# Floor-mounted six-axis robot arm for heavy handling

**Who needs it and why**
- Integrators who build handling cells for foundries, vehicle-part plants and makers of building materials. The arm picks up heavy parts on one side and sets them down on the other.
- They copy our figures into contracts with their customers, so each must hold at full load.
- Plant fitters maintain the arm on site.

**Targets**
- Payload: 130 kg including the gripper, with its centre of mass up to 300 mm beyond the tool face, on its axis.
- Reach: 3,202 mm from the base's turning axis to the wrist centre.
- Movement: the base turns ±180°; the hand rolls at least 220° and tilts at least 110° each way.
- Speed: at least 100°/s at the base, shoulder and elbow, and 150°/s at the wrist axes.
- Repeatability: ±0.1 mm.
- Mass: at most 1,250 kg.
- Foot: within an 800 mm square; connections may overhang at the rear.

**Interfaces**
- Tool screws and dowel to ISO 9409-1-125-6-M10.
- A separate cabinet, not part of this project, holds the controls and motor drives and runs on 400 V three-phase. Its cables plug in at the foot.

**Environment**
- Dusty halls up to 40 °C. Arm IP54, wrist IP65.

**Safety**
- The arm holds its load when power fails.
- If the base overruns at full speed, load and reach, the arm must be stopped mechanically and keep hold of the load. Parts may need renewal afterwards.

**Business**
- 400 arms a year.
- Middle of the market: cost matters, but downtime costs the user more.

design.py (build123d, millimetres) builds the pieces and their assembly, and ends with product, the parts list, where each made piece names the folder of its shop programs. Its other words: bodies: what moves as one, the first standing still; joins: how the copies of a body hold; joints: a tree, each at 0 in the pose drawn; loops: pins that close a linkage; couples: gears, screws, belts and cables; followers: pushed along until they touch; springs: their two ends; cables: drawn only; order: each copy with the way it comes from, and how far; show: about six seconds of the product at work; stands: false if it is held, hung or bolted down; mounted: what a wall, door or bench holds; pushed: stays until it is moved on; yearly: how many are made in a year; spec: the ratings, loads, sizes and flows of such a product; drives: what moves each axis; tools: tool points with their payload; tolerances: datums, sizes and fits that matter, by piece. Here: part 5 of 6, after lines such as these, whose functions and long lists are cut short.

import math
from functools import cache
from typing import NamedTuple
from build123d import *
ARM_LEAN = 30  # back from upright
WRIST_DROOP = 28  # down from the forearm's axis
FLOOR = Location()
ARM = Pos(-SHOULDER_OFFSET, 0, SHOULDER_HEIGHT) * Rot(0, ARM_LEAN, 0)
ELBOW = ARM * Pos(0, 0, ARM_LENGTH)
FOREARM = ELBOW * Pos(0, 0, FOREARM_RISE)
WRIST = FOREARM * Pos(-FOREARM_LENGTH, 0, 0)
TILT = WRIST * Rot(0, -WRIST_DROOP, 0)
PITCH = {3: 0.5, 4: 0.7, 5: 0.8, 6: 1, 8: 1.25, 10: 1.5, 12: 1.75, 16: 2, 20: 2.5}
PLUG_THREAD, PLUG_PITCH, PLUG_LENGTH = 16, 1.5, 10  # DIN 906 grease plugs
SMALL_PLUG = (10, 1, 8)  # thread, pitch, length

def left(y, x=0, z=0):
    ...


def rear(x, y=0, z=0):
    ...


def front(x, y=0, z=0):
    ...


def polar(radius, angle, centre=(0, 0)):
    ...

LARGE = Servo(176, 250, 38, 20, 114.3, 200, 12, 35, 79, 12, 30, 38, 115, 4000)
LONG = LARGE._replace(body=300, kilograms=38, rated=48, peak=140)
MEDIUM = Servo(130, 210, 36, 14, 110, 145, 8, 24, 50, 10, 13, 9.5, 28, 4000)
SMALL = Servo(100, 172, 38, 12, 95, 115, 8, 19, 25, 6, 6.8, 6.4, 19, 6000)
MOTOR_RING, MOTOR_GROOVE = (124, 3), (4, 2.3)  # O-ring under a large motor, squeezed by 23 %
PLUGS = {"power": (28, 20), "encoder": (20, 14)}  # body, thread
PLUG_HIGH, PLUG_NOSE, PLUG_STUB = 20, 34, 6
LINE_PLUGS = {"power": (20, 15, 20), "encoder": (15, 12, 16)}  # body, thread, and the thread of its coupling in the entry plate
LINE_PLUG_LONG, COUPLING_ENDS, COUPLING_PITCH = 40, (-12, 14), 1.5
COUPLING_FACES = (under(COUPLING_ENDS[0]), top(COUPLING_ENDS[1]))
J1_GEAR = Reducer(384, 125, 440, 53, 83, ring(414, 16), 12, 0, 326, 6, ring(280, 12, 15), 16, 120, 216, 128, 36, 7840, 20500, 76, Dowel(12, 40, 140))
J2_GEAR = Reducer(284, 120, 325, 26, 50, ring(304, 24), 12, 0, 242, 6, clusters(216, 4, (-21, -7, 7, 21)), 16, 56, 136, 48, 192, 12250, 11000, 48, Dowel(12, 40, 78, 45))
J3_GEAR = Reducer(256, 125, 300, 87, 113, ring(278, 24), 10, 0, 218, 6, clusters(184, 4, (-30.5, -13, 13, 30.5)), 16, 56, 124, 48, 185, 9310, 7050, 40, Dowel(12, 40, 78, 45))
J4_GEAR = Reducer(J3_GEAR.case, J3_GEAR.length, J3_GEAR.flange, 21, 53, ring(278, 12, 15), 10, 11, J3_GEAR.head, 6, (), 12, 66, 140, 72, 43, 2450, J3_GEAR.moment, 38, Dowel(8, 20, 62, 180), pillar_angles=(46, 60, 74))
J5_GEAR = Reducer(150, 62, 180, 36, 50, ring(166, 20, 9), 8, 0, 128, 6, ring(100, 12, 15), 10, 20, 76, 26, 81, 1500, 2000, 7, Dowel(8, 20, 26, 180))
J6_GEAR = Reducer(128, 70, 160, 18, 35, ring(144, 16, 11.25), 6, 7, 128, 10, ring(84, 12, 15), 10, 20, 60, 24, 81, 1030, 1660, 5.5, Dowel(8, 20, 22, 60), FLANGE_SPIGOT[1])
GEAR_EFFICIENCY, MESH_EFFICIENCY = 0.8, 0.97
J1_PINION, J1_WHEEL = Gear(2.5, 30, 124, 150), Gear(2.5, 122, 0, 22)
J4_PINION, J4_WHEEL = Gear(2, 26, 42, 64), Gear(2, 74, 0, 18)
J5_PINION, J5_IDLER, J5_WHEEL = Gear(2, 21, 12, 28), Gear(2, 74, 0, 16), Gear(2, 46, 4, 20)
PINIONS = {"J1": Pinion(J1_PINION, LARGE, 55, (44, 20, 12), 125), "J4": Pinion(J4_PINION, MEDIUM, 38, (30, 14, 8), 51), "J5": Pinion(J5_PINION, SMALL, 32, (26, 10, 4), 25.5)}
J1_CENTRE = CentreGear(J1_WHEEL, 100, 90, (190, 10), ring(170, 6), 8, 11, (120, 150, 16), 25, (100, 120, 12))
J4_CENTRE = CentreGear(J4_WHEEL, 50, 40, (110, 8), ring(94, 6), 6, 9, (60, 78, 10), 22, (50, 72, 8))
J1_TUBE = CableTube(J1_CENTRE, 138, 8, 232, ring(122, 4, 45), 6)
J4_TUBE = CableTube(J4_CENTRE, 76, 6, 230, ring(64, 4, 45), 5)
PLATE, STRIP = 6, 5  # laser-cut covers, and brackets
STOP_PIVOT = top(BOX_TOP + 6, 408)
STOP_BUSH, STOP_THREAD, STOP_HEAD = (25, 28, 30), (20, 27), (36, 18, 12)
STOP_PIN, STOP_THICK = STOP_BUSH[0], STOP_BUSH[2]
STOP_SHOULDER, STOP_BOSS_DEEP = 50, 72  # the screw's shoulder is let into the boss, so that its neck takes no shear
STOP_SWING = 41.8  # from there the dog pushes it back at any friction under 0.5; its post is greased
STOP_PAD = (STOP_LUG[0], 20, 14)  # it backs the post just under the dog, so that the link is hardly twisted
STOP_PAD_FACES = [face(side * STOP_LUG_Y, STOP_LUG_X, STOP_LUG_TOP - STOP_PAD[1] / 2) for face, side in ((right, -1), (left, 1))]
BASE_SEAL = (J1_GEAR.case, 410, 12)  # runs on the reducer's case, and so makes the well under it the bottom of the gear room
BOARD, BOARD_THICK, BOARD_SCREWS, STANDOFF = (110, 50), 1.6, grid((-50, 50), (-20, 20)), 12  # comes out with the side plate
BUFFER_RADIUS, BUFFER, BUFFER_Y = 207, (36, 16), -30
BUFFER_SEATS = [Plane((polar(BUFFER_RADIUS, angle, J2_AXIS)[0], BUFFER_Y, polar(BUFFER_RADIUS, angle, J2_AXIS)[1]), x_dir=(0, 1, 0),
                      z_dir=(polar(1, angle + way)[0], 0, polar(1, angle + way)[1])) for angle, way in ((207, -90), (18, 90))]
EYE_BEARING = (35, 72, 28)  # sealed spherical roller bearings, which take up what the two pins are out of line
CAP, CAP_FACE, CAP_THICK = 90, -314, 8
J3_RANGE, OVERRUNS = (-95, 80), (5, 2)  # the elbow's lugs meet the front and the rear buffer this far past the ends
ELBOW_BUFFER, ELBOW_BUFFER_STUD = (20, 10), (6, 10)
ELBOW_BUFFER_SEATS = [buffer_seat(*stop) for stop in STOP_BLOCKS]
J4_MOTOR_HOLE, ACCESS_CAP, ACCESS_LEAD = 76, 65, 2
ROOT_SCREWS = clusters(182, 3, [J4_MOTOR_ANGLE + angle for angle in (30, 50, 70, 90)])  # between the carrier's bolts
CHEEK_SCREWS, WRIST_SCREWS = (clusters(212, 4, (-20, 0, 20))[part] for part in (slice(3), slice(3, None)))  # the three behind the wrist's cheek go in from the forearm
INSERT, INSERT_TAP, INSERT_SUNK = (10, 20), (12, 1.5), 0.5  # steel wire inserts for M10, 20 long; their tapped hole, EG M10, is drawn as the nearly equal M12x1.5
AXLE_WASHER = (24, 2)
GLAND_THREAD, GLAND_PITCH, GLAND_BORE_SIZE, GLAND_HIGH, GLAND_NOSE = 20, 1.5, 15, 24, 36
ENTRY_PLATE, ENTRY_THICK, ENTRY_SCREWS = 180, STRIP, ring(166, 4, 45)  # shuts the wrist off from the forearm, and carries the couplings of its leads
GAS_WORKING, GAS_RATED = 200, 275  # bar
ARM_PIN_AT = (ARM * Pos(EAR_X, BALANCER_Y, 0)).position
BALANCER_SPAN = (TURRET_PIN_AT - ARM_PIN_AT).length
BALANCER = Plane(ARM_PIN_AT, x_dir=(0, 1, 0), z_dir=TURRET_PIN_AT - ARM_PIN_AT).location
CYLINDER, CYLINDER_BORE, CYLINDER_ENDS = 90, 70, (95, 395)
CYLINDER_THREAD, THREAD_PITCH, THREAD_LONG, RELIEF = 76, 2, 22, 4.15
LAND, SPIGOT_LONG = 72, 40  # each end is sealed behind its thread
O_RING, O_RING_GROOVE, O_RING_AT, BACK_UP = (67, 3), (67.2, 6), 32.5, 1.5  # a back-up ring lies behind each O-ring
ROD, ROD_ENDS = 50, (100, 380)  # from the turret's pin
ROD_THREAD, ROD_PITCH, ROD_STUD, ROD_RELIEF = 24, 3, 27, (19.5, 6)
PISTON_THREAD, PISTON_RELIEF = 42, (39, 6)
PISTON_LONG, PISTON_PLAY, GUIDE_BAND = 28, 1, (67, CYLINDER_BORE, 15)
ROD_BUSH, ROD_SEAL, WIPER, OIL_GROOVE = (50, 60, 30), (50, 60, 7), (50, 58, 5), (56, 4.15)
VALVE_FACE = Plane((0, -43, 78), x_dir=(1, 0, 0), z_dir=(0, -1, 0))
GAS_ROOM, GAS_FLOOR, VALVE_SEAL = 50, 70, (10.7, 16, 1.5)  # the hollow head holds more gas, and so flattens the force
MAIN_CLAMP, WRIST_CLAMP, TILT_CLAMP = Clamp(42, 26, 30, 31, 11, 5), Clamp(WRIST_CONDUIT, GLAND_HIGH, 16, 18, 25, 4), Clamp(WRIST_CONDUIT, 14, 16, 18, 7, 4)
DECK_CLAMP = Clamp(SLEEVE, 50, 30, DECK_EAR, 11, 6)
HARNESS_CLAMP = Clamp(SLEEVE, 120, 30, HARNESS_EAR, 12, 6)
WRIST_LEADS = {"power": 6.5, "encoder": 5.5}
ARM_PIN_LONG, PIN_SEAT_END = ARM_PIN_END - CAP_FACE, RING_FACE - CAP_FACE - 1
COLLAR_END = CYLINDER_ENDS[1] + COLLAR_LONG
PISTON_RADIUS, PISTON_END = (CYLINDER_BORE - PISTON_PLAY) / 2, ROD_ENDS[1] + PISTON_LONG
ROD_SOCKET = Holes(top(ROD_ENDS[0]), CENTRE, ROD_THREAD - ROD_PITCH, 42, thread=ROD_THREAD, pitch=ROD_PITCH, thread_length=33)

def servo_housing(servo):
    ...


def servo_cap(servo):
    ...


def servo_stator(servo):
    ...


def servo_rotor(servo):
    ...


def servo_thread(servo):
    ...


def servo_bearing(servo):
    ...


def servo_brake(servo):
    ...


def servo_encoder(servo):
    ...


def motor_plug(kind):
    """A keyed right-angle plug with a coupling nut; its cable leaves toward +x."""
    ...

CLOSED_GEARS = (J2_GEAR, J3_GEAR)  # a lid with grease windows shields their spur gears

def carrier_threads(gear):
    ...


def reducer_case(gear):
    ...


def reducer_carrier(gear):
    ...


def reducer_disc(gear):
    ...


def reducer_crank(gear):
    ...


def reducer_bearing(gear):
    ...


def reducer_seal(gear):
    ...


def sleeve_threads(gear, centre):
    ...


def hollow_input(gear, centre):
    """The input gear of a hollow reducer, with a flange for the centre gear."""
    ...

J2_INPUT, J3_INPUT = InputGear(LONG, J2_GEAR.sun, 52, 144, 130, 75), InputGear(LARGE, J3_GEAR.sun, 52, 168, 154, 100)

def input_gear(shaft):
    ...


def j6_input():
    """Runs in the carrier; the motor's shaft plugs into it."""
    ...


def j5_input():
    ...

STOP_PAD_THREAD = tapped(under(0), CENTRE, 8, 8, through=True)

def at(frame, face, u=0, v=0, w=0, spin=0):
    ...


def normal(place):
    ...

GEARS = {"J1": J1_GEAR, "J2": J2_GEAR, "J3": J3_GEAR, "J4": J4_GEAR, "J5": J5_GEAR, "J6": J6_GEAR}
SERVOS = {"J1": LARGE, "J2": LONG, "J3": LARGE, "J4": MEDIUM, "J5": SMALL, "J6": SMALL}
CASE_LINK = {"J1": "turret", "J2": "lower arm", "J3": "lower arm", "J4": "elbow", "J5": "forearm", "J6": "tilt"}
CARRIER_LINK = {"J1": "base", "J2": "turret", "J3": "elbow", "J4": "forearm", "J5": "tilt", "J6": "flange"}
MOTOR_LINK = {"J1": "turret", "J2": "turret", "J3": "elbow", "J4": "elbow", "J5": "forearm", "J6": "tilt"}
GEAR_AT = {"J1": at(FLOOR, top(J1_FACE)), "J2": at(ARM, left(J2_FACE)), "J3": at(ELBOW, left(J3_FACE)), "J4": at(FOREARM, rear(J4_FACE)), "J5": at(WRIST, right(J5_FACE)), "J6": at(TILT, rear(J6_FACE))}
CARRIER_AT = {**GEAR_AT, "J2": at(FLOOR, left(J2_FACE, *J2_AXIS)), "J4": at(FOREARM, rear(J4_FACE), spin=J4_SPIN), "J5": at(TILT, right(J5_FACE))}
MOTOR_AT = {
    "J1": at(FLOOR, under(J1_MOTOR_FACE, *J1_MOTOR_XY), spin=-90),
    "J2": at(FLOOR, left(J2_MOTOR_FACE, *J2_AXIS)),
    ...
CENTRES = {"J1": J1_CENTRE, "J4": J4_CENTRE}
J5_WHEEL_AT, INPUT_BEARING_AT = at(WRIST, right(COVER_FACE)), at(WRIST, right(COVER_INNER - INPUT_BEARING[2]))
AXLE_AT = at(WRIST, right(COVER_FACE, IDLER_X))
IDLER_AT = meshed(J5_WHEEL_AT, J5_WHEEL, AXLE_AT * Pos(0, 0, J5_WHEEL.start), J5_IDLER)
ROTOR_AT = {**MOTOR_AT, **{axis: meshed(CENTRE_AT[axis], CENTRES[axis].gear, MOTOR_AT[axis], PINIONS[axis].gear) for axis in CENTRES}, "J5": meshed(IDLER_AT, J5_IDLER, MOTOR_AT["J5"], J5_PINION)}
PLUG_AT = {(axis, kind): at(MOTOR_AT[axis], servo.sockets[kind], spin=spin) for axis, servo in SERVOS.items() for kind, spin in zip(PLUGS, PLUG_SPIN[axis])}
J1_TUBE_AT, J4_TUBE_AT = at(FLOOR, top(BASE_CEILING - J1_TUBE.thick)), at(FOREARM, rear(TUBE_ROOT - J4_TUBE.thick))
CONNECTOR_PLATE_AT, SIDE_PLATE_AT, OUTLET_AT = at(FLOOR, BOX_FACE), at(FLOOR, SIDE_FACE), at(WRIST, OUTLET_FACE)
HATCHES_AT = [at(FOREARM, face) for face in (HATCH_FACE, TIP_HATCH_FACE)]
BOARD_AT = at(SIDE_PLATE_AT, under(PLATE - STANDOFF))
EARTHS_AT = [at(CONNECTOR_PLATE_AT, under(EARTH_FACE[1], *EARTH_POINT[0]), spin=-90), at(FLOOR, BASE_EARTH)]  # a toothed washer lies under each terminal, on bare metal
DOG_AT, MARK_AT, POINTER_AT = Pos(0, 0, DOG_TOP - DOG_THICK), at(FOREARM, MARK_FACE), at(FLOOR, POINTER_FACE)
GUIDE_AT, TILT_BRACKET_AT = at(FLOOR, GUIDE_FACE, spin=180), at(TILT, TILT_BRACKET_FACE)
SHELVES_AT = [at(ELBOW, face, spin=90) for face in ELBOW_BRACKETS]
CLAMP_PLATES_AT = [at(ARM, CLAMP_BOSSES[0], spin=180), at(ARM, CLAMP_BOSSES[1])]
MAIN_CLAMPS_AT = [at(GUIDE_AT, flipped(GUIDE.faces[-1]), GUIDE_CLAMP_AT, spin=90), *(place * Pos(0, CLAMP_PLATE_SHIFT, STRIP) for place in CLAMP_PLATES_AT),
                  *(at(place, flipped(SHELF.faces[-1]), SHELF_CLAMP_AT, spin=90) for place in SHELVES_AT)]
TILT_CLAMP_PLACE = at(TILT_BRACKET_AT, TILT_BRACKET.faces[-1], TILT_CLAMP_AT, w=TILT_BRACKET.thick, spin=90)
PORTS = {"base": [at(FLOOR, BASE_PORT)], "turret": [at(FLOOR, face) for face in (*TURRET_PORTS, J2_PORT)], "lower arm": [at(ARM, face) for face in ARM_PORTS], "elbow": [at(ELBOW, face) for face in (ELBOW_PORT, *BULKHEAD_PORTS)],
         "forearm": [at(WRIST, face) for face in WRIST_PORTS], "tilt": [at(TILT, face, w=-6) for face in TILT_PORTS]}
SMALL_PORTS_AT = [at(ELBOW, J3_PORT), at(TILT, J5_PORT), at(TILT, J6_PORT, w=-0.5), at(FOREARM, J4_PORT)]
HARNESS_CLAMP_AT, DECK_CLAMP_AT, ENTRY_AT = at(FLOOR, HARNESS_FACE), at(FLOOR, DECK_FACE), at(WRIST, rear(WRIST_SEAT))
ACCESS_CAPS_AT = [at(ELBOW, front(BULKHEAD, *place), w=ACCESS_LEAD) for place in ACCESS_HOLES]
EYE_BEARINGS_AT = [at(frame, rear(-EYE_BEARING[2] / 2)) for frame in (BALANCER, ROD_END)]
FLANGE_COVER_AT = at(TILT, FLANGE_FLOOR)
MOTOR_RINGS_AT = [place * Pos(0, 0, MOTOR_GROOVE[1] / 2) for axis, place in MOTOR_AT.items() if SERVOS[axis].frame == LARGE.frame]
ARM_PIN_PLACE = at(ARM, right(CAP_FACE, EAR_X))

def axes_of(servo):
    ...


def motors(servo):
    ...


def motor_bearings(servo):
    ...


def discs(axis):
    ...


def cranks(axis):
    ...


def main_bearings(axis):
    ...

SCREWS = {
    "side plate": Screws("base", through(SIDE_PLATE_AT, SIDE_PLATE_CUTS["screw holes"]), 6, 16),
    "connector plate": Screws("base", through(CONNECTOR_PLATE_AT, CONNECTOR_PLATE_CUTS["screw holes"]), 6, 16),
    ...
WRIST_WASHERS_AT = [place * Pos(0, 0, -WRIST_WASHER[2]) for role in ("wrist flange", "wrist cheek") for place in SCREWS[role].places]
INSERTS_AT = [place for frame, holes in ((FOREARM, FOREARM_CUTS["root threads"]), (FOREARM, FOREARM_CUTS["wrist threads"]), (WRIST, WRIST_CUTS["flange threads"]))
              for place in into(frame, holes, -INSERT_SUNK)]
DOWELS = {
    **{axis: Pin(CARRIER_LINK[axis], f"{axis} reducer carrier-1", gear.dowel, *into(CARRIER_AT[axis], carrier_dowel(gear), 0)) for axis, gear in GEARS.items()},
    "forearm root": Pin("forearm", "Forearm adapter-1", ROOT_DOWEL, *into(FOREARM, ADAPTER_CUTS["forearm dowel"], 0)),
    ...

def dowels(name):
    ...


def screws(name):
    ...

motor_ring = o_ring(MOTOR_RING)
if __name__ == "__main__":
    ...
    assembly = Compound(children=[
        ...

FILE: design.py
        GEAR_AT["J1"] * hollow_input(J1_GEAR, J1_CENTRE),  # J1 reducer input-1
        GEAR_AT["J2"] * reducer_case(J2_GEAR),  # J2 reducer case-1
        CARRIER_AT["J2"] * reducer_carrier(J2_GEAR),  # J2 reducer carrier-1
        GEAR_AT["J2"] * reducer_seal(J2_GEAR),  # J2 reducer seal-1
        *[place * reducer_bearing(J2_GEAR) for place in main_bearings("J2")],  # J2 reducer bearing
        *[place * reducer_disc(J2_GEAR) for place in discs("J2")],  # J2 reducer disc
        *[place * reducer_crank(J2_GEAR) for place in cranks("J2")],  # J2 reducer crank
        ROTOR_AT["J2"] * input_gear(J2_INPUT),  # J2 reducer input-1
        GEAR_AT["J3"] * reducer_case(J3_GEAR),  # J3 reducer case-1
        CARRIER_AT["J3"] * reducer_carrier(J3_GEAR),  # J3 reducer carrier-1
        GEAR_AT["J3"] * reducer_seal(J3_GEAR),  # J3 reducer seal-1
        *[place * reducer_bearing(J3_GEAR) for place in main_bearings("J3")],  # J3 reducer bearing
        *[place * reducer_disc(J3_GEAR) for place in discs("J3")],  # J3 reducer disc
        *[place * reducer_crank(J3_GEAR) for place in cranks("J3")],  # J3 reducer crank
        ROTOR_AT["J3"] * input_gear(J3_INPUT),  # J3 reducer input-1
        GEAR_AT["J4"] * reducer_case(J4_GEAR),  # J4 reducer case-1
        CARRIER_AT["J4"] * reducer_carrier(J4_GEAR),  # J4 reducer carrier-1
        GEAR_AT["J4"] * reducer_seal(J4_GEAR),  # J4 reducer seal-1
        *[place * reducer_bearing(J4_GEAR) for place in main_bearings("J4")],  # J4 reducer bearing
        *[place * reducer_disc(J4_GEAR) for place in discs("J4")],  # J4 reducer disc
        *[place * reducer_crank(J4_GEAR) for place in cranks("J4")],  # J4 reducer crank
        GEAR_AT["J4"] * hollow_input(J4_GEAR, J4_CENTRE),  # J4 reducer input-1
        GEAR_AT["J5"] * reducer_case(J5_GEAR),  # J5 reducer case-1
        CARRIER_AT["J5"] * reducer_carrier(J5_GEAR),  # J5 reducer carrier-1
        GEAR_AT["J5"] * reducer_seal(J5_GEAR),  # J5 reducer seal-1
        *[place * reducer_bearing(J5_GEAR) for place in main_bearings("J5")],  # J5 reducer bearing
        *[place * reducer_disc(J5_GEAR) for place in discs("J5")],  # J5 reducer disc
        *[place * reducer_crank(J5_GEAR) for place in cranks("J5")],  # J5 reducer crank
        GEAR_AT["J5"] * j5_input(),  # J5 reducer input-1
        GEAR_AT["J6"] * reducer_case(J6_GEAR),  # J6 reducer case-1
        CARRIER_AT["J6"] * reducer_carrier(J6_GEAR),  # J6 reducer carrier-1
        GEAR_AT["J6"] * reducer_seal(J6_GEAR),  # J6 reducer seal-1
        *[place * reducer_bearing(J6_GEAR) for place in main_bearings("J6")],  # J6 reducer bearing
        *[place * reducer_disc(J6_GEAR) for place in discs("J6")],  # J6 reducer disc
        *[place * reducer_crank(J6_GEAR) for place in cranks("J6")],  # J6 reducer crank
        ROTOR_AT["J6"] * j6_input(),  # J6 reducer input-1
        *[place * servo_housing(LARGE) for place in motors(LARGE)],  # Large servo housing
        *[place * servo_cap(LARGE) for place in motors(LARGE)],  # Large servo cap
        *[place * servo_stator(LARGE) for place in motors(LARGE)],  # Large servo stator
        *[place * servo_brake(LARGE) for place in motors(LARGE)],  # Large servo brake
        *[place * servo_encoder(LARGE) for place in motors(LARGE)],  # Large servo encoder
        *[ROTOR_AT[axis] * servo_rotor(LARGE) for axis in axes_of(LARGE)],  # Large servo rotor
        *[place * servo_bearing(LARGE) for place in motor_bearings(LARGE)],  # Large servo bearing
        *[place * servo_housing(LONG) for place in motors(LONG)],  # Long servo housing
        *[place * servo_cap(LONG) for place in motors(LONG)],  # Long servo cap
        *[place * servo_stator(LONG) for place in motors(LONG)],  # Long servo stator
        *[place * servo_brake(LONG) for place in motors(LONG)],  # Long servo brake
        *[place * servo_encoder(LONG) for place in motors(LONG)],  # Long servo encoder
        *[ROTOR_AT[axis] * servo_rotor(LONG) for axis in axes_of(LONG)],  # Long servo rotor
        *[place * servo_bearing(LONG) for place in motor_bearings(LONG)],  # Long servo bearing
        *[place * servo_housing(MEDIUM) for place in motors(MEDIUM)],  # Medium servo housing
        *[place * servo_cap(MEDIUM) for place in motors(MEDIUM)],  # Medium servo cap
        *[place * servo_stator(MEDIUM) for place in motors(MEDIUM)],  # Medium servo stator
        *[place * servo_brake(MEDIUM) for place in motors(MEDIUM)],  # Medium servo brake
        *[place * servo_encoder(MEDIUM) for place in motors(MEDIUM)],  # Medium servo encoder
        *[ROTOR_AT[axis] * servo_rotor(MEDIUM) for axis in axes_of(MEDIUM)],  # Medium servo rotor
        *[place * servo_bearing(MEDIUM) for place in motor_bearings(MEDIUM)],  # Medium servo bearing
        *[place * servo_housing(SMALL) for place in motors(SMALL)],  # Small servo housing
        *[place * servo_cap(SMALL) for place in motors(SMALL)],  # Small servo cap
        *[place * servo_stator(SMALL) for place in motors(SMALL)],  # Small servo stator
        *[place * servo_brake(SMALL) for place in motors(SMALL)],  # Small servo brake
        *[place * servo_encoder(SMALL) for place in motors(SMALL)],  # Small servo encoder
        *[ROTOR_AT[axis] * servo_rotor(SMALL) for axis in axes_of(SMALL)],  # Small servo rotor
        *[place * servo_bearing(SMALL) for place in motor_bearings(SMALL)],  # Small servo bearing
        *[place * motor_ring for place in MOTOR_RINGS_AT],  # Motor O-ring
        *[place * piece for place, piece in dowels("Dowel 16x40")],  # Dowel 16x40
        *[place * piece for place, piece in dowels("Dowel 12x40")],  # Dowel 12x40
        *[place * piece for place, piece in dowels("Dowel 8x20")],  # Dowel 8x20
        *[place * piece for place, piece in dowels("Dowel 6x16")],  # Dowel 6x16
        *[PLUG_AT[axis, "power"] * motor_plug("power") for axis in SERVOS],  # Power plug
        *[PLUG_AT[axis, "encoder"] * motor_plug("encoder") for axis in SERVOS],  # Encoder plug
        *[place * piece for place, piece in screws("Screw M3x6")],  # Screw M3x6
        *[place * piece for place, piece in screws("Screw M4x10")],  # Screw M4x10
        *[place * piece for place, piece in screws("Screw M4x12")],  # Screw M4x12
        *[place * piece for place, piece in screws("Screw M4x30")],  # Screw M4x30
        *[place * piece for place, piece in screws("Screw M5x12")],  # Screw M5x12
        *[place * piece for place, piece in screws("Screw M5x16")],  # Screw M5x16
        *[place * piece for place, piece in screws("Screw M5x20")],  # Screw M5x20
        *[place * piece for place, piece in screws("Screw M5x30")],  # Screw M5x30
        *[place * piece for place, piece in screws("Screw M6x16")],  # Screw M6x16
        *[place * piece for place, piece in screws("Screw M6x20")],  # Screw M6x20
        *[place * piece for place, piece in screws("Screw M8x20")],  # Screw M8x20
        *[place * piece for place, piece in screws("Screw M8x25")],  # Screw M8x25
        *[place * piece for place, piece in screws("Screw M8x30")],  # Screw M8x30
        *[place * piece for place, piece in screws("Screw M8x40")],  # Screw M8x40
        *[place * piece for place, piece in screws("Screw M10x25")],  # Screw M10x25
        *[place * piece for place, piece in screws("Screw M10x30")],  # Screw M10x30
        *[place * piece for place, piece in screws("Screw M10x45")],  # Screw M10x45
        *[place * piece for place, piece in screws("Screw M10x50")],  # Screw M10x50
        *[place * piece for place, piece in screws("Screw M12x40")],  # Screw M12x40
        *[place * piece for place, piece in screws("Screw M12x45")],  # Screw M12x45
        *[place * piece for place, piece in screws("Screw M12x50")],  # Screw M12x50
        *[place * piece for place, piece in screws("Screw M12x75")],  # Screw M12x75
        *[place * piece for place, piece in screws("Screw M12x80")],  # Screw M12x80
        *[place * piece for place, piece in screws("Screw M12x100")],  # Screw M12x100
        *[place * piece for place, piece in screws("Screw M12x110")],  # Screw M12x110
        *[place * piece for place, piece in screws("Screw M12x120")],  # Screw M12x120
        *[place * piece for place, piece in screws("Screw M16x50")],  # Screw M16x50
        *[place * piece for place, piece in screws("Bright screw M5x8")],  # Bright screw M5x8
        *[place * piece for place, piece in screws("Bright screw M5x12")],  # Bright screw M5x12
        *[place * piece for place, piece in screws("Bright screw M6x8")],  # Bright screw M6x8
        *[place * piece for place, piece in screws("Button screw M4x10")],  # Button screw M4x10
        *[place * piece for place, piece in screws("Button screw M6x10")],  # Button screw M6x10
        *[place * piece for place, piece in screws("Button screw M6x16")],  # Button screw M6x16
        *[place * piece for place, piece in screws("Button screw M8x16")],  # Button screw M8x16
        *[place * piece for place, piece in screws("Painted screw M6x20")],  # Painted screw M6x20
        *[place * piece for place, piece in screws("Painted screw M10x40")],  # Painted screw M10x40
        *[place * piece for place, piece in screws("Painted screw M10x45")],  # Painted screw M10x45
        *[place * piece for place, piece in screws("Painted screw M12x35")],  # Painted screw M12x35
    ])


# ================================================================ the product
YELLOW, MOTOR_GREY, BLACK = "#efae1e paint", "#2c2d30 paint", "#1d1e21 paint"
IRON, LIGHT_ALLOY, GEAR_STEEL, MILD, CARBON, ALLOY = "ductile iron", "aluminium A356", "case-hardening steel 16MnCr5", "mild steel S235", "steel C45", "alloy steel 42CrMo4"
SERVO_NAMES = {LARGE: "Large", LONG: "Long", MEDIUM: "Medium", SMALL: "Small"}
FIRST_STAGE = {"J1": J1_WHEEL.teeth / J1_PINION.teeth, "J4": J4_WHEEL.teeth / J4_PINION.teeth, "J5": J5_WHEEL.teeth / J5_PINION.teeth}
MESHES = {"J1": 1, "J4": 1, "J5": 2}


def xyz(vector):
    return [round(value, 4) for value in Vector(vector)]


def point(frame, *local):
    return xyz((frame * Pos(*local)).position)


def way(frame, *local):
    return xyz(((frame * Pos(*local)).position - frame.position).normalized())


def copies(name, *numbers):
    return [f"{name}-{number}" for number in numbers or (1,)]


def singles(*names):
    return [f"{name}-1" for name in names]


def thread(male, size, pitch, start, end):
    return {"male": male, "d": size, "pitch": pitch, "from": xyz(start), "to": xyz(end)}


def threads_of(holes):
    return [thread(False, holes.thread, holes.pitch, holes.face.from_local_coords((u, v, 0)), holes.face.from_local_coords((u, v, -holes.thread_length))) for u, v in holes.points]


def axial_thread(male, size, pitch, start, end):
    return thread(male, size, pitch, (0, 0, start), (0, 0, end))


def made(name, material, finish, *threads):
    return {name: {"folder": name.lower().replace(" ", "_"), "material": material, "finish": finish, **({"threads": list(threads)} if threads else {})}}


def bought(name, unit, material, finish, grams, threads=(), **more):
    return {name: {"bought": unit, "material": material, "finish": finish, "grams": round(grams, 1), **({"threads": list(threads)} if threads else {}), **more}}


def screw_copies(role):
    group = SCREWS[role]
    before = sum(len(other.places) for other in list(SCREWS.values())[:list(SCREWS).index(role)] if other.name == group.name)
    return copies(group.name, *range(before + 1, before + len(group.places) + 1))


def dowel_copy(role):
    return f"{DOWELS[role].name}-{[other for other in DOWELS if DOWELS[other].name == DOWELS[role].name].index(role) + 1}"


def port_copies(link):
    before = sum(len(PORTS[other]) for other in list(PORTS)[:list(PORTS).index(link)])
    return copies("Grease plug", *range(before + 1, before + len(PORTS[link]) + 1))


def servo_copy(axis, part):
    return f"{SERVO_NAMES[SERVOS[axis]]} servo {part}-{axes_of(SERVOS[axis]).index(axis) + 1}"


def stator_copies(axis):
    number = axes_of(SERVOS[axis]).index(axis) + 1
    return [servo_copy(axis, part) for part in ("housing", "cap", "stator", "brake", "encoder")] + copies(f"{SERVO_NAMES[SERVOS[axis]]} servo bearing", 2 * number - 1, 2 * number)


def plug_copies(axis):
    return [f"{kind.capitalize()} plug-{axis[1]}" for kind in PLUGS]


def line_plug_copies(*numbers):
    return copies("Power line plug", *numbers) + copies("Encoder line plug", *numbers)


def case_copies(axis):
    return singles(f"{axis} reducer case") + singles(f"{axis} reducer seal") * (axis != "J1") + copies(f"{axis} reducer bearing", 1, 2)


def carrier_copies(axis):
    return singles(f"{axis} reducer carrier") + copies(f"{axis} reducer disc", 1, 2) + copies(f"{axis} reducer crank", 1, 2, 3)


def reducer_pieces(axis):
    gear, grams = GEARS[axis], 1000 * GEARS[axis].kilograms
    unit = f"two-stage cycloidal reducer, flange {gear.flange}, ratio {gear.ratio}, tilting moment {gear.moment} N m" + (f", hollow {CENTRES[axis].bore}" if axis in CENTRES else "")
    return (bought(f"{axis} reducer case", unit, "steel", "steel" if axis in ("J1", "J5") else YELLOW, 0.3 * grams)
            | bought(f"{axis} reducer carrier", unit, "steel", YELLOW if axis == "J6" else "steel", 0.413 * grams, threads_of(carrier_threads(gear)) if gear.carrier_points else ())
            | ({} if axis == "J1" else bought(f"{axis} reducer seal", unit, "rubber", "black rubber", 0.002 * grams))
            | bought(f"{axis} reducer bearing", unit, "bearing steel", "ground steel", 0.02 * grams)
            | bought(f"{axis} reducer disc", unit, "steel", "ground steel", 0.083 * grams)
            | bought(f"{axis} reducer crank", unit, "steel", "blackened steel", 0.019 * grams)
            | bought(f"{axis} reducer input", unit, "steel", "blackened steel", 0.022 * grams, threads_of(sleeve_threads(gear, CENTRES[axis])) if axis in CENTRES else ()))


def servo_pieces(servo):
    name, grams = f"{SERVO_NAMES[servo]} servo", 1000 * servo.kilograms
    unit = f"AC servo motor {servo.frame} frame, 400 V, {servo.rated} N m, {servo.top_speed} rpm at most, keyed shaft {servo.shaft} x {servo.shaft_length} with lip seal, 24 V brake and absolute encoder"
    socket = {kind: [thread(False, PLUGS[kind][1], 1, face.origin, face.from_local_coords((0, 0, -PLUG_STUB - 1)))] for kind, face in servo.sockets.items()}
    return (bought(f"{name} housing", unit, "aluminium", MOTOR_GREY, 0.2 * grams, socket["power"]) | bought(f"{name} cap", unit, "aluminium", MOTOR_GREY, 0.02 * grams, socket["encoder"])
            | bought(f"{name} stator", unit, "steel and copper", "copper", 0.42 * grams) | bought(f"{name} rotor", unit, "steel", "steel", 0.22 * grams, threads_of(servo_thread(servo)))
            | bought(f"{name} bearing", unit, "bearing steel", "ground steel", 0.008 * grams) | bought(f"{name} brake", unit, "steel", "blackened steel", 0.116 * grams)
            | bought(f"{name} encoder", unit, "plastic", "black plastic", 0.008 * grams))


def coupling_pieces(kind):
    (body, size, outside), name = LINE_PLUGS[kind], kind.capitalize()
    sockets = [thread(False, size, 1, face.origin, face.from_local_coords((0, 0, -PLUG_STUB - 1))) for face in COUPLING_FACES]
    return (bought(f"{name} coupling", f"keyed bulkhead coupling M{outside}, {kind}", "zinc", "zinc steel", 2 * outside, [axial_thread(True, outside, COUPLING_PITCH, ENTRY_THICK, COUPLING_ENDS[0]), *sockets])
            | bought(f"{name} line plug", f"keyed straight {kind} plug with cable clamp", "zinc", BLACK, 2 * body, [axial_thread(True, size, 1, 0, -PLUG_STUB)]))


def centre_pieces(axis, grams):
    centre = CENTRES[axis]
    bearing = "thin section bearing {} x {} x {}, radial".format(*centre.bearing)
    return (bought(f"{axis} centre bearing inner", bearing, "bearing steel", "ground steel", grams) | bought(f"{axis} centre bearing outer", bearing, "bearing steel", "ground steel", grams)
            | bought(f"{axis} tube seal", "rotary shaft seal {} x {} x {}, type A, nbr".format(*centre.seal), "rubber", "black rubber", 0.8 * centre.tube))


SCREW_FINISH = {"Screw": "blackened steel", "Painted screw": YELLOW, "Bright screw": "zinc steel", "Button screw": "zinc steel"}
END_THREADS = [(CYLINDER_THREAD, THREAD_PITCH, end + side * RELIEF, end + side * THREAD_LONG) for end, side in zip(CYLINDER_ENDS, (1, -1))]
STUD_THREADS = [(ROD_THREAD, ROD_PITCH, ROD_ENDS[0] - ROD_RELIEF[1], ROD_ENDS[0] - ROD_STUD), (PISTON_THREAD, THREAD_PITCH, ROD_ENDS[1] + PISTON_RELIEF[1], ROD_ENDS[1] + ROD_STUD)]
PIECES = [
    # The foundry relieves the iron castings of stress, and heat-treats the aluminium ones to T6
    *(made(name, IRON, YELLOW) for name in ("Base", "Turret", "Lower arm", "Elbow housing", "Tilt housing", "Balancer block")), made("Swing stop", ALLOY, YELLOW),
    *(made(name, LIGHT_ALLOY, YELLOW) for name in ("Forearm", "Wrist body", "Wrist cover")),
    made("Forearm adapter", CARBON, YELLOW), made("Zero mark", "aluminium 6061-T6", YELLOW),
    *(made(name, GEAR_STEEL, "steel") for name in ("J1 pinion", "J4 pinion", "J5 pinion", "J1 centre gear", "J4 centre gear", "J5 idler", "J5 wheel")),
    *(made(name, CARBON, "steel") for name in ("J1 cable tube", "J4 cable tube", "Idler axle")),
    *(made(name, MILD, YELLOW) for name in ("Connector plate", "Side plate", "Forearm hatch")), made("Stop dog", "structural steel S355", YELLOW), made("Zero pointer", MILD, YELLOW),
    *(made(name, MILD, BLACK) for name in ("Outlet plate", "Entry plate", "Clamp plate", "Conduit guide", "Elbow shelf", "Tilt bracket")),
    made("Motor plate", MILD, "steel"), made("Tool flange", CARBON, "blackened steel"), made("Flange cover", CARBON, "blackened steel"), made("Arm pin", ALLOY, "steel"), made("Turret pin", ALLOY, "steel"),
    made("Battery board", "FR4", "green plastic"),
    made("Balancer head", CARBON, MOTOR_GREY, axial_thread(True, *END_THREADS[0])),
    made("Balancer cylinder", "structural steel S355", MOTOR_GREY, *(axial_thread(False, size, pitch, mouth, end) for (size, pitch, _, end), mouth in zip(END_THREADS, CYLINDER_ENDS))),
    made("Balancer gland", CARBON, MOTOR_GREY, axial_thread(True, *END_THREADS[1])),
    made("Balancer rod", CARBON, "chrome", *(axial_thread(True, *stud) for stud in STUD_THREADS)),
    made("Balancer piston", "cast iron", "cast iron", axial_thread(False, PISTON_THREAD, THREAD_PITCH, ROD_ENDS[1], PISTON_END)),
    made("Rod eye", CARBON, MOTOR_GREY, *threads_of(ROD_SOCKET)),
    *(made(f"{axis} shaft cap", ALLOY, "steel") for axis in PINIONS), made("Stop tie", "stainless steel 304", "dark grey paint"),
    *(reducer_pieces(axis) for axis in GEARS), *(servo_pieces(servo) for servo in SERVO_NAMES), centre_pieces("J1", 280), centre_pieces("J4", 52),
    *(bought(f"{kind.capitalize()} plug", f"keyed right-angle {kind} plug", "zinc", BLACK, 4 * body, [axial_thread(True, size, 1, 0, -PLUG_STUB)]) for kind, (body, size) in PLUGS.items()),
    *(coupling_pieces(kind) for kind in LINE_PLUGS),
    {f"Idler bearing {part}": {"bought": "BEARING 6203"} for part in ("inner", "outer")},
    {f"Input bearing {part}": {"bought": "BEARING 6903"} for part in ("inner", "outer")},
    {group.name: {"bought": f"{'ISO7380' if group.kind == 'Button screw' else 'ISO4762'} M{group.size}x{group.length}", "finish": SCREW_FINISH[group.kind]} for group in SCREWS.values()},
    {"Standoff": {"bought": f"STANDOFF M3x{STANDOFF}"}, "Flange washer": {"bought": "ISO7089 M10", "finish": YELLOW}},
    {name: {"bought": "ORING {}x{}".format(*size)} for name, size in (("O-ring", O_RING), ("Motor O-ring", MOTOR_RING), ("J1 tube O-ring", J1_TUBE.o_ring), ("J4 tube O-ring", J4_TUBE.o_ring))},
    *(bought(pin.name, "hardened dowel pin {} m6 x {}, steel, ".format(*pin.dowel) + (f"with thread M{pin.dowel.puller}, ISO 8735" if pin.dowel.puller else "ISO 8734"),
             "hardened steel, 60 HRC", "ground steel", 0.00616 * pin.dowel.size ** 2 * pin.dowel.length) for pin in DOWELS.values()),
    bought("Washer M8", "shaft end washer M8, {} x {}".format(*AXLE_WASHER), "steel", "zinc steel", 6.3),
    bought("Thread insert", "wire thread insert M{} x {}, stainless steel".format(*INSERT), "stainless steel 304", "steel", 4,
           [axial_thread(False, INSERT[0], PITCH[INSERT[0]], 0, -INSERT[1]), axial_thread(True, *INSERT_TAP, 0, -INSERT[1])]),
    bought("Shoulder screw", f"shoulder screw {STOP_PIN} x {STOP_SHOULDER}, M{STOP_THREAD[0]}, ISO 7379, 12.9", "alloy steel 12.9", YELLOW, 385, [axial_thread(True, STOP_THREAD[0], PITCH[STOP_THREAD[0]], -4, -STOP_THREAD[1])]),
    bought("Stop bush", "wrapped composite bush {} x {} x {}".format(*STOP_BUSH), "steel with bronze and PTFE lining", "tin-plated steel", 29),
    bought("Stop pad", "polyurethane buffer pad {} x {} x {} on a steel back, M8".format(*STOP_PAD), "polyurethane", "#d9a21c plastic", 50, threads_of(STOP_PAD_THREAD)),
    bought("J1 base seal", "rotary shaft seal {} x {} x {}, type A, nbr".format(*BASE_SEAL), "rubber", "black rubber", 330),
    bought("Grease plug", "taper screw plug DIN906 M16x1.5, steel, hexagon socket 8", MILD, "blackened steel", 12, [axial_thread(True, PLUG_THREAD, PLUG_PITCH, 0, -PLUG_LENGTH)]),
    bought("Small grease plug", "taper screw plug DIN906 M10x1, steel, hexagon socket 5", MILD, "blackened steel", 3.5, [axial_thread(True, *SMALL_PLUG[:2], 0, -SMALL_PLUG[2])]),
    *(bought(f"Eye bearing {part}", "sealed spherical roller bearing {} x {} x {}, greased for life".format(*EYE_BEARING), "bearing steel", "ground steel", 260) for part in ("inner", "outer")),
    bought("Rod bush", "sintered bush {} x {} x {}".format(*ROD_BUSH), "sintered bronze", "bronze", 170),
    bought("Rod seal", "gas spring rod seal {} x {} x {}, polyurethane u-cup, 400 bar".format(*ROD_SEAL), "polyurethane rubber, 93 shore a", "blue", 6),
    bought("Rod wiper", "rod wiper {} x {} x {}, nbr".format(*WIPER), "rubber", "black rubber", 4),
    bought("Guide band", "split piston guide band {} x {} x {}".format(*GUIDE_BAND), "PTFE", "black plastic", 10, flexible=True),
    bought("Back-up ring", "split back-up ring for O-ring {} x {}".format(*O_RING), "PTFE", "white plastic", 1.7, flexible=True),
    bought("Gas valve", f"nitrogen charging block M10x1, 400 bar, with valve, gauge and burst disc {GAS_RATED} bar", "steel", "blackened steel", 130, [axial_thread(True, 10, 1, 0, -12)]),
    bought("Bonded seal", "bonded seal M10, {} x {} x {}, nitrile, 400 bar".format(*VALVE_SEAL), "zinc steel", "zinc steel", 1),
    bought("Pin cap", f"bore sealing cap {CAP} x {CAP_THICK}, nbr", "rubber", "black rubber", 45),
    bought("Access cap", f"bore sealing cap {ACCESS_CAP} x {CAP_THICK}, nbr", "rubber", "black rubber", 25),
    bought("Bellows", "rod bellows 70 x 60, with beaded cuffs and a breather", "rubber NBR", "black rubber", 95),
    bought("Buffer", "polyurethane buffer {} x {} with steel washer".format(*BUFFER), "polyurethane", "#d9a21c plastic", 25),
    bought("Elbow buffer", "polyurethane buffer {} x {} with stud M{} x {}".format(*ELBOW_BUFFER, *ELBOW_BUFFER_STUD), "polyurethane", "#d9a21c plastic", 9,
           [axial_thread(True, ELBOW_BUFFER_STUD[0], PITCH[ELBOW_BUFFER_STUD[0]], 0, -ELBOW_BUFFER_STUD[1])]),
    bought("Heavy socket", "heavy connector 24B, bulkhead housing with pin insert coded A, 500 V: 9 x 70 A, 9 x 20 A, 12 x 10 A and earth", "aluminium", YELLOW, 480),
    bought("Signal socket", "heavy connector 24B, bulkhead housing with socket insert coded B: 64 x 10 A and screen", "aluminium", YELLOW, 380),
    bought("Earth terminal", "ring terminal M6 for 6 mm2", "copper", "tin-plated steel", 3),
    bought("Lock washer", "toothed lock washer DIN 6797 M6", "spring steel", "zinc steel", 0.3),

    bought("Main clamp", f"conduit clamp {MAIN_CLAMP.conduit}", "PA6", "black plastic", 45),
    bought("Wrist clamp", f"conduit clamp {WRIST_CLAMP.conduit}, high", "PA6", "black plastic", 20),
    bought("Tilt clamp", f"conduit clamp {TILT_CLAMP.conduit}", "PA6", "black plastic", 10),
    bought("Harness clamp", f"split harness clamp {HARNESS_CLAMP.conduit}, high, with rubber liner", "PA6", "black plastic", 150),
    bought("Deck clamp", f"split harness clamp {DECK_CLAMP.conduit}, with rubber liner", "PA6", "black plastic", 70),
    bought("Wear ring", f"conduit protector ring {MAIN_CLAMP.conduit}", "PA6", "black plastic", 50),
    bought("Elbow gland", f"elbow conduit gland M{GLAND_THREAD}", "PA6", "black plastic", 22, [axial_thread(True, GLAND_THREAD, GLAND_PITCH, 0, -PLATE - 4)]),
]
WRIST_WASHERS = copies("Flange washer", *range(1, len(WRIST_WASHERS_AT) + 1))
THREAD_INSERTS = copies("Thread insert", *range(1, len(INSERTS_AT) + 1))  # at the forearm's root, at its tip, and behind the wrist's cheek
COUPLING_COPIES = copies("Power coupling", 1, 2) + copies("Encoder coupling", 1, 2)

# ---------------------------------------------------------------- what moves as one
# A reducer's cranks and discs turn inside its carrier, and are listed with it
# The wear rings ride on the conduit, and are listed with the lower arm, which it follows
# The bellows is fast to both halves of the balancer, and is listed with the barrel
BODIES = {
    "base": [],
    "swing stop": singles("Swing stop", "Stop bush"),
    "turret": singles("Turret", "Stop tie", "Stop dog", "Zero pointer", "Turret pin", "Conduit guide", "Main clamp", "Deck clamp", "J1 centre bearing outer", "J1 tube seal")
              + copies("Motor O-ring", 1, 2) + copies("Buffer", 1, 2) + copies("Balancer block", 1, 2) + copies("Eye bearing inner", 2),
    "lower arm": singles("Lower arm", "Arm pin", "Pin cap", "Eye bearing inner") + copies("Elbow buffer", 1, 2) + copies("Clamp plate", 1, 2) + copies("Main clamp", 2, 3) + copies("Wear ring", 1, 2),
    "balancer": singles("Balancer head", "Balancer cylinder", "Balancer gland", "Eye bearing outer", "Rod bush", "Rod wiper", "Gas valve", "Bonded seal", "Bellows")
                + copies("Rod seal", 1, 2) + copies("O-ring", 1, 2) + copies("Back-up ring", 1, 2),
    "balancer rod": singles("Balancer rod", "Balancer piston", "Guide band", "Rod eye") + copies("Eye bearing outer", 2),
    "elbow": singles("Elbow housing", "J4 centre bearing outer", "J4 tube seal", "Small grease plug") + copies("Motor O-ring", 3) + copies("Elbow shelf", 1, 2) + copies("Main clamp", 4, 5) + copies("Access cap", 1, 2),
    "forearm": singles("Forearm adapter", "Zero mark", "J4 cable tube", "Forearm", "Forearm hatch", "Wrist body", "Wrist cover", "Motor plate", "Outlet plate", "Elbow gland", "Wrist clamp",
                       "J4 tube O-ring", "Entry plate", "Idler axle", "Idler bearing inner", "Input bearing outer", "Washer M8") + copies("Forearm hatch", 2) + copies("Small grease plug", 4) + WRIST_WASHERS + THREAD_INSERTS + COUPLING_COPIES + line_plug_copies(1, 2, 3, 4),
    "tilt": singles("Tilt housing", "Tilt bracket", "Tilt clamp") + copies("Small grease plug", 2),
    "flange": singles("Tool flange", "Flange cover") + copies("Small grease plug", 3),
    "J1 input": singles("J1 reducer input", "J1 centre gear", "J1 centre bearing inner"),
    "J4 input": singles("J4 reducer input", "J4 centre gear", "J4 centre bearing inner"),
    "J5 input": singles("J5 reducer input", "J5 wheel", "Input bearing inner"),
    "J5 idler": singles("J5 idler", "Idler bearing outer"),
    **{f"{axis} rotor": singles(f"{axis} pinion", f"{axis} shaft cap") if axis in PINIONS else singles(f"{axis} reducer input") for axis in SERVOS},
}
for axis in SERVOS:
    BODIES[CASE_LINK[axis]] += case_copies(axis)
    BODIES[CARRIER_LINK[axis]] += carrier_copies(axis)
    BODIES[MOTOR_LINK[axis]] += stator_copies(axis) + plug_copies(axis)
    BODIES[f"{axis} rotor"].append(servo_copy(axis, "rotor"))
for role, group in SCREWS.items():
    BODIES[group.body] += screw_copies(role)
for role, pin in DOWELS.items():
    BODIES[pin.body].append(dowel_copy(role))
for link in PORTS:
    BODIES[link] += port_copies(link)


# ---------------------------------------------------------------- joints and drives
def hinge(name, on, moves, place, **more):
    return {"name": name, "type": "hinge", "on": on, "moves": moves, "at": xyz(place.position), "axis": xyz(normal(place)), **more}


AXES = {  # on, moves, where, range from the pose as drawn, degrees a second
    "J1": ("base", "turret", GEAR_AT["J1"], (-180, 180), 128),
    "J2": ("turret", "lower arm", at(ARM, left(0)), (ARM_LEAN - 60, ARM_LEAN + 80), 110),
    "J3": ("lower arm", "elbow", at(ELBOW, left(0)), J3_RANGE, 120),
    "J4": ("elbow", "forearm", GEAR_AT["J4"], (-250, 250), 165),
    "J5": ("forearm", "tilt", at(WRIST, left(0)), (-125 - WRIST_DROOP, 125 - WRIST_DROOP), 200),
    "J6": ("tilt", "flange", GEAR_AT["J6"], (-360, 360), 220),
}
SHORTEST_SPAN, LONGEST_SPAN = CYLINDER_ENDS[0] + SPIGOT_LONG + PISTON_END, CYLINDER_ENDS[1] - SPIGOT_LONG + ROD_ENDS[1]
JOINTS = [
    *(hinge(axis, on, moves, place, range=list(limits)) for axis, (on, moves, place, limits, _) in AXES.items()),
    *(hinge(f"{axis} motor", MOTOR_LINK[axis], f"{axis} rotor", MOTOR_AT[axis]) for axis in SERVOS),
    *(hinge(f"{axis} input", CASE_LINK[axis], f"{axis} input", GEAR_AT[axis]) for axis in PINIONS),
    hinge("J5 idler", "forearm", "J5 idler", IDLER_AT),
    hinge("swing stop", "base", "swing stop", at(FLOOR, STOP_PIVOT), range=[-STOP_SWING, STOP_SWING]),
    hinge("balancer swing", "lower arm", "balancer", at(BALANCER, rear(0))),
    {"name": "balancer stroke", "type": "slide", "on": "balancer", "moves": "balancer rod", "at": point(BALANCER, 0, 0, COLLAR_END), "axis": xyz(normal(BALANCER)),
     "range": [round(span - BALANCER_SPAN, 2) for span in (SHORTEST_SPAN, LONGEST_SPAN)]},
]


def reduction(axis):
    """Turns of the input, on the link that carries it, for one turn of the axis."""
    # Every input meshes with the cranks. In J2 and J3 these lie on the motor's own link, so the case, which their discs turn, is named
    follower, place = (f"{axis} input", GEAR_AT[axis]) if axis in PINIONS else (f"{axis} motor", MOTOR_AT[axis])
    sense = round(normal(AXES[axis][2]).dot(normal(place))) * (1 if AXES[axis][1] == CARRIER_LINK[axis] else -1)
    return {"follows": follower, "drive": axis, "ratio": sense * GEARS[axis].ratio, "between": singles(f"{axis} reducer input", f"{axis} reducer case" if GEARS[axis] in CLOSED_GEARS else f"{axis} reducer crank"), "unit": True}


def mesh(follows, drive, follower, driver, gear, wheel, sense):
    return {"follows": follows, "drive": drive, "ratio": sense * wheel.teeth / gear.teeth, "between": singles(follower, driver)}


COUPLES = [
    *(reduction(axis) for axis in GEARS),
    *(mesh(f"{axis} motor", f"{axis} input", f"{axis} pinion", f"{axis} centre gear", PINIONS[axis].gear, centre.gear, 1) for axis, centre in CENTRES.items()),
    mesh("J5 idler", "J5 input", "J5 idler", "J5 wheel", J5_IDLER, J5_WHEEL, -1),
    mesh("J5 motor", "J5 idler", "J5 pinion", "J5 idler", J5_PINION, J5_IDLER, -1),
]


# Most that weight and a payload 300 beyond the flange ask, in N m: J2 5750 reaching forward and 7000 leaning right back (9900 with no gas), J3 4500, J4 and J5 750.
# They tilt the fourth reducer's bearings with 3650 N m at rest, and with 6050 in a swing at the first axis's full speed; the balancer tilts the second's with up to 5700.
# The controller limits each axis's acceleration, by the load and the pose, to what the motors' heat and the reducers' tilting moments allow: 4.2 rad/s2 for the third at full load.
def drive(axis):
    """The controller holds a motor's peak to what its reducer takes."""
    gain = GEARS[axis].ratio * FIRST_STAGE.get(axis, 1) * GEAR_EFFICIENCY * MESH_EFFICIENCY ** MESHES.get(axis, 0)
    return {"joint": axis, "by": [servo_copy(axis, "stator"), servo_copy(axis, "rotor")], "rated": int(SERVOS[axis].rated * gain), "peak": min(int(SERVOS[axis].peak * gain), GEARS[axis].peak), "speed": AXES[axis][4], "brake": True}


# ---------------------------------------------------------------- order of assembly
def put(names, place=FLOOR, side=1, travel=60):
    return {"put": [names] if isinstance(names, str) else names, "from": way(place, 0, 0, side), "travel": travel}


def fasten(role):
    return put(screw_copies(role), SCREWS[role].places[0], travel=SCREWS[role].length + 10)


def fasten_singly(role, travel):
    return [put(name, place, travel=travel) for name, place in zip(screw_copies(role), SCREWS[role].places)]


def press_dowel(role):
    return put(dowel_copy(role), DOWELS[role].place, travel=DOWELS[role].dowel.length)


def group(name, first, *steps):
    return {"group": name, "steps": [{"put": [first] if isinstance(first, str) else first}, *steps]}


def plug_ports(link):
    return [put(name, place, travel=15) for name, place in zip(port_copies(link), PORTS[link])]


def plug_small_port(number):
    return put(f"Small grease plug-{number}", SMALL_PORTS_AT[number - 1], travel=15)


def servo_unit(axis):
    return stator_copies(axis) + [servo_copy(axis, "rotor")]


def motor_group(axis):
    """The motor, with what its shaft carries."""
    place, unit = MOTOR_AT[axis], servo_unit(axis)
    if axis not in PINIONS:
        return group(f"{axis} motor", unit, put(f"{axis} reducer input-1", place, travel=90), fasten(f"{axis} input"))
    plate_first = [put("Motor plate-1", place), fasten("J5 motor")] if axis == "J5" else []
    return group(f"{axis} motor", unit, *plate_first, put(f"{axis} pinion-1", place, travel=90), put(f"{axis} shaft cap-1", place), fasten(f"{axis} pinion"))


def fit_motor(axis, travel):
    o_ring_first = [put(f"Motor O-ring-{axis[1]}", MOTOR_AT[axis], -1, 20)] if SERVOS[axis].frame == LARGE.frame else []
    return [*o_ring_first, motor_group(axis), put(f"@{axis} motor", MOTOR_AT[axis], -1, travel), fasten(f"{axis} motor"), *fit_plugs(axis)]


def fit_plugs(axis):
    return [put(name, PLUG_AT[axis, kind], travel=10) for name, kind in zip(plug_copies(axis), PLUGS)]


def reducer_unit(axis):
    return case_copies(axis) + carrier_copies(axis) + ([] if axis in ("J2", "J3") else singles(f"{axis} reducer input"))


def reducer_group(axis, *steps):
    """The dowel is pressed in on the bench, with an anvil under the carrier's bare back."""
    return group(f"{axis} reducer", reducer_unit(axis), press_dowel(axis), *steps)


def fit_hollow_reducer(axis):
    place = GEAR_AT[axis]
    return [put(f"{axis} tube seal-1", place, -1, 150),
            reducer_group(axis, put(f"{axis} centre gear-1", place), fasten(f"{axis} centre gear"), put(singles(f"{axis} centre bearing inner", f"{axis} centre bearing outer"), place)),
            put(f"@{axis} reducer", place, -1, 200), fasten(f"{axis} case")]


def fit_cable_tube(axis, place, tube):
    return [group(f"{axis} tube", f"{axis} cable tube-1", put(f"{axis} tube O-ring-1", place, travel=tube.length)), put(f"@{axis} tube", place, -1, tube.length), fasten(f"{axis} tube")]


def fit_eye_bearing(number):
    return put(copies("Eye bearing inner", number) + copies("Eye bearing outer", number), EYE_BEARINGS_AT[number - 1])


ORDER = [
    # The base is bolted to an open stand, so that the first axis is screwed together from below. For that work later, the robot is slung by its foot and set on the stand again.
    {"put": ["Base-1"]}, *plug_ports("base"), put("J1 base seal-1"), *(put(f"Stop pad-{k}", at(FLOOR, face), travel=20) for k, face in enumerate(STOP_PAD_FACES, 1)), *fasten_singly("stop pads", 35),
    group("swing stop", "Swing stop-1", put("Stop bush-1")), put("@swing stop"), put("Shoulder screw-1", travel=STOP_SHOULDER + STOP_THREAD[1] + 10),
    group("turret", "Turret-1", *fit_hollow_reducer("J1"), put("Stop tie-1", side=-1, travel=120), fasten("tie"), put("Stop dog-1", at(FLOOR, front(0))), press_dowel("dog 1"), press_dowel("dog 2"), fasten("dog"),
          *plug_ports("turret")),
    put("@turret", travel=100), fasten("J1 carrier"), *fit_cable_tube("J1", J1_TUBE_AT, J1_TUBE), put("Harness clamp-1", HARNESS_CLAMP_AT, travel=30), fasten("harness clamp"),
    put("Lock washer-2", EARTHS_AT[1]), put("Earth terminal-2", EARTHS_AT[1]), fasten("base earth"), put("Deck clamp-1", travel=30), fasten("deck clamp"), put("Zero pointer-1"), fasten("pointer"), *fit_motor("J1", 160),
    *(step for k, role in enumerate(("front buffer", "rear buffer")) for step in (put(f"Buffer-{k + 1}", at(FLOOR, BUFFER_SEATS[k]), travel=20), fasten(role))),
    group("lower arm", "Lower arm-1", put(reducer_unit("J2"), GEAR_AT["J2"], -1, 100), fasten("J2 case"), put(reducer_unit("J3"), GEAR_AT["J3"], -1), fasten("J3 case"),
          press_dowel("J2"), press_dowel("J3"), *plug_ports("lower arm"), *(put(f"Elbow buffer-{k}", at(ARM, seat), travel=20) for k, seat in enumerate(ELBOW_BUFFER_SEATS, 1))),
    put("@lower arm", GEAR_AT["J2"], travel=120), fasten("J2 carrier"), *fit_motor("J2", 160),
    group("balancer", "Balancer gland-1", put("Rod seal-2", BALANCER, -1, 80), *(put(name, BALANCER, -1) for name in ("Rod seal-1", "Rod bush-1", "Back-up ring-2", "O-ring-2")), put("Rod wiper-1", BALANCER),
          put("Balancer rod-1", BALANCER, travel=150), group("piston", "Balancer piston-1", put("Guide band-1", BALANCER, -1, 30)), put("@piston", BALANCER, -1), put("Balancer cylinder-1", BALANCER, -1, 100),
          group("balancer head", "Balancer head-1", put("Back-up ring-1", BALANCER), put("O-ring-1", BALANCER), fit_eye_bearing(1), *(put(name, at(BALANCER, VALVE_FACE)) for name in singles("Bonded seal", "Gas valve"))),
          put("@balancer head", BALANCER, -1), put("Bellows-1", BALANCER, travel=250), put("Rod eye-1", BALANCER), fit_eye_bearing(2),
          put("Turret pin-1", at(BALANCER, rear(0)), travel=100), put("Balancer block-1", at(BALANCER, rear(0)), -1), put("Balancer block-2", at(BALANCER, rear(0)))),
    {**put("@balancer", at(FLOOR, rear(0)), travel=800), "turn": {"at": xyz(ARM_PIN_AT), "axis": [0, -1, 0], "angle": 18}},
    put("Arm pin-1", ARM_PIN_PLACE, -1, ARM_PIN_LONG + 20), fasten("arm pin"), put("Pin cap-1", ARM_PIN_PLACE, -1, 30), fasten("blocks"),  # the balancer is charged only now
    group("elbow", "Elbow housing-1", *fit_hollow_reducer("J4"), *plug_ports("elbow"), plug_small_port(1)),
    put("@elbow", GEAR_AT["J3"], -1, 120), fasten("J3 carrier"), *fit_motor("J3", 180),
    group("forearm", "Forearm adapter-1", *fit_cable_tube("J4", J4_TUBE_AT, J4_TUBE), press_dowel("forearm root"),
          group("forearm tube", "Forearm-1", put(THREAD_INSERTS[:len(ROOT_SCREWS)], INSERTS_AT[0], travel=30),
                put(THREAD_INSERTS[len(ROOT_SCREWS):-len(CHEEK_SCREWS)], INSERTS_AT[len(ROOT_SCREWS)], travel=30)),
          put("@forearm tube", J4_TUBE_AT, -1), fasten("forearm root"),
          press_dowel("forearm tip"), put("Zero mark-1", MARK_AT), fasten("mark"), plug_small_port(4)),
    put("@forearm", J4_TUBE_AT, -1, J4_TUBE.length), fasten("J4 carrier"), put(copies("Access cap", 1, 2), ACCESS_CAPS_AT[0], -1, 30), *fit_motor("J4", 100),
    group("wrist", "Wrist body-1", put(THREAD_INSERTS[-len(CHEEK_SCREWS):], INSERTS_AT[-1], travel=30), reducer_group("J5"), put("@J5 reducer", GEAR_AT["J5"], travel=80), fasten("J5 case"),
          press_dowel("plate 1"), press_dowel("plate 2"), motor_group("J5"), put("@J5 motor", MOTOR_AT["J5"], travel=240), fasten("motor plate"), *fit_plugs("J5"),
          put("J5 wheel-1", J5_WHEEL_AT), put("Idler axle-1", AXLE_AT),
          group("idler", "J5 idler-1", put(singles("Idler bearing inner", "Idler bearing outer"), AXLE_AT, -1)), put("@idler", AXLE_AT), put("Washer M8-1", AXLE_AT), fasten("idler axle"),
          press_dowel("cover 1"), press_dowel("cover 2"), group("cover", "Wrist cover-1", put(singles("Input bearing inner", "Input bearing outer"), J5_WHEEL_AT, -1)), put("@cover", J5_WHEEL_AT), fasten("cover"), *plug_ports("forearm"),
          group("entry", "Entry plate-1", put(COUPLING_COPIES, ENTRY_AT, travel=30), put(line_plug_copies(1, 2), ENTRY_AT, -1, 15)), put("@entry", ENTRY_AT, travel=80), fasten("entry plate"),
          group("tilt", "Tilt housing-1", reducer_group("J6"), put("@J6 reducer", GEAR_AT["J6"], -1, 110), fasten("J6 case"), put("Tool flange-1", GEAR_AT["J6"], -1), fasten("tool flange"),
                plug_small_port(3), put("Flange cover-1", FLANGE_COVER_AT), fasten("flange cover"), fasten("flange notch"), *plug_ports("tilt"), plug_small_port(2)),
          put("@tilt", GEAR_AT["J5"], -1, 200), fasten("J5 carrier"),
          # in service the hand is tilted down first, and this motor is drawn straight out
          {"put": servo_unit("J6"), "path": [xyz((TILT * Pos(move)).position - TILT.position) for move in ((22, 0, 0), (5, 0, 12), (0, -200, 0))]}, *fasten_singly("J6 motor", 160), *fit_plugs("J6")),
    put("@wrist", J4_TUBE_AT, -1, 80), put(WRIST_WASHERS[:len(WRIST_SCREWS)], ENTRY_AT, -1, 30), *fasten_singly("wrist flange", 50), put(WRIST_WASHERS[len(WRIST_SCREWS):], ENTRY_AT, travel=30), fasten("wrist cheek"),
    # the wrist is plugged in through the second hatch; then come the covers, and what holds the harness
    *({"put": [name], "path": [xyz((FOREARM * Pos(move)).position - FOREARM.position) for move in ((140, 0, 0), (0, 140, 0))]} for name in line_plug_copies(3, 4)),
    put("Forearm hatch-1", HATCHES_AT[0]), fasten("hatch"), put("Forearm hatch-2", HATCHES_AT[1]), fasten("tip hatch"),
    group("outlet", "Outlet plate-1", put("Elbow gland-1", OUTLET_AT)), put("@outlet", OUTLET_AT), fasten("outlet"), put("Wrist clamp-1", OUTLET_AT), fasten("wrist clamp"),
    put("Tilt bracket-1", TILT_BRACKET_AT), fasten("tilt bracket"), put("Tilt clamp-1", TILT_CLAMP_PLACE), fasten("tilt clamp"),
    put("Elbow shelf-1", SHELVES_AT[0]), fasten("left shelf"), put("Elbow shelf-2", SHELVES_AT[1]), fasten("right shelf"),
    put("Main clamp-4", MAIN_CLAMPS_AT[3]), fasten("left clamp"), put("Main clamp-5", MAIN_CLAMPS_AT[4]), fasten("right clamp"),
    put(copies("Clamp plate", 1, 2), CLAMP_PLATES_AT[0]), fasten("clamp plates"), put(copies("Main clamp", 2, 3), CLAMP_PLATES_AT[0]), fasten("arm clamps"), put(copies("Wear ring", 1, 2), CLAMP_PLATES_AT[0]),
    group("guide", "Conduit guide-1", put("Main clamp-1", MAIN_CLAMPS_AT[0]), fasten("guide clamp")), put("@guide", GUIDE_AT), fasten("guide"),
    group("side plate", "Side plate-1", put(copies("Standoff", 1, 2, 3, 4), SIDE_PLATE_AT), put("Battery board-1", BOARD_AT), fasten("board")), put("@side plate", SIDE_PLATE_AT), fasten("side plate"),
    group("connector plate", "Connector plate-1", put("Lock washer-1", EARTHS_AT[0]), put("Earth terminal-1", EARTHS_AT[0]), fasten("plate earth"), put(singles("Heavy socket", "Signal socket"), CONNECTOR_PLATE_AT), fasten("sockets")),
    put("@connector plate", CONNECTOR_PLATE_AT), fasten("connector plate"),
]

# The centre bearings' outer rings slide in their seats, since the reducer's input locates each centre gear along its axis.
PRESSED = [
    *((f"{axis} centre bearing inner", f"{axis} centre gear") for axis in CENTRES),
    ("J1 tube seal", "Turret"), ("J4 tube seal", "Elbow housing"), ("Pin cap", "Lower arm"), ("Rod seal", "Balancer gland"), ("Rod wiper", "Balancer gland"), ("J1 base seal", "Base"),
    ("Idler bearing outer", "J5 idler"), ("Input bearing outer", "Wrist cover"), ("Eye bearing outer", "Balancer head"), ("Eye bearing inner", "Arm pin"), ("Rod bush", "Balancer gland"), ("Stop bush", "Swing stop"),
]
JOINS = [
    *([*singles(*pair), "press"] for pair in PRESSED),
    ["Eye bearing outer-2", "Rod eye-1", "press"], ["Rod seal-2", "Balancer gland-1", "press"],
    *([cap, "Elbow housing-1", "press"] for cap in copies("Access cap", 1, 2)),
    *([dowel_copy(role), pin.pressed_in, "press"] for role, pin in DOWELS.items()),
    *([standoff, "Side plate-1", "press"] for standoff in copies("Standoff", 1, 2, 3, 4)),
]


# ---------------------------------------------------------------- harness
# The drives, their fuses, the 24 V supply and the emergency stop are in the controller's cabinet; its two cables end at the base's sockets.
# Power socket: 400 V three-phase from one servo drive an axis: J1 and J3 20 A, 48 A peak, and J2 25 A, 56 A peak, on the nine contacts of 70 A; J4 6 A, 18 A peak, and J5 and J6 6 A, 17 A peak,
#   on the nine of 20 A; 24 V 1 A for each brake, which holds when it is dead, on the twelve of 10 A. One screened bundle of single cores runs to each motor's power plug:
#   4 x 4, 4 x 1.5 or 4 x 0.75 mm2, and a brake pair. The socket's earth goes to every motor through its own bundle, and by two wires of 6 mm2 to the connector plate and the base.
# Signal socket: 5 V 0.2 A and serial data for each absolute encoder, with the winding's thermistor and the battery: 48 of its 64 contacts. One screened bundle runs to each encoder plug.
#   One socket has pins and the other has none, so neither takes the other's cable.
# Battery board: 3.6 V 0.3 mA, through the signal socket, keeps the six encoders counting while the cabinet is off. A diode a cell bars charging; 47 ohms hold a short to 70 mA.
# All leads are torsion cable for 360 degrees a metre. In the first axis they lie greased in a sleeve, and twist freely over the 550 from the harness clamp to the deck clamp: 330 degrees a metre.
# The wrist's leads part at the entry plate, behind the forearm's second hatch. Their straight plugs pass the cable tubes and the main conduit; the loop to the sixth motor is one spare, made up in its conduit, gland and outlet plate.
LEADS = {(axis, kind): WRIST_LEADS[kind] if servo is SMALL else 6 if kind == "encoder" else 8 if servo is MEDIUM else 11 for axis, servo in SERVOS.items() for kind in PLUGS}
SHOULDER_LANES = dict(zip(LEADS, ((-6, 0), (-5, 9), (6, 0), (5, 9))))
CONDUIT_LANES = dict(zip(list(LEADS)[4:], ((0, 0), (12, 0), *(polar(radius, angle) for radius, angle in ((11, 45), (12, 88), (11, 132), (12, 178), (11, 222), (12, 268))))))
SLEEVE_LANES = dict(zip(LEADS, (polar(17, 295), (-4, -19.5), polar(17, 335), (19.5, 4), *((u - 5, v + 5) for u, v in CONDUIT_LANES.values()))))


def stations(body, frame, *points):
    return [(body, (frame * Pos(*local)).position, None) for local in points]
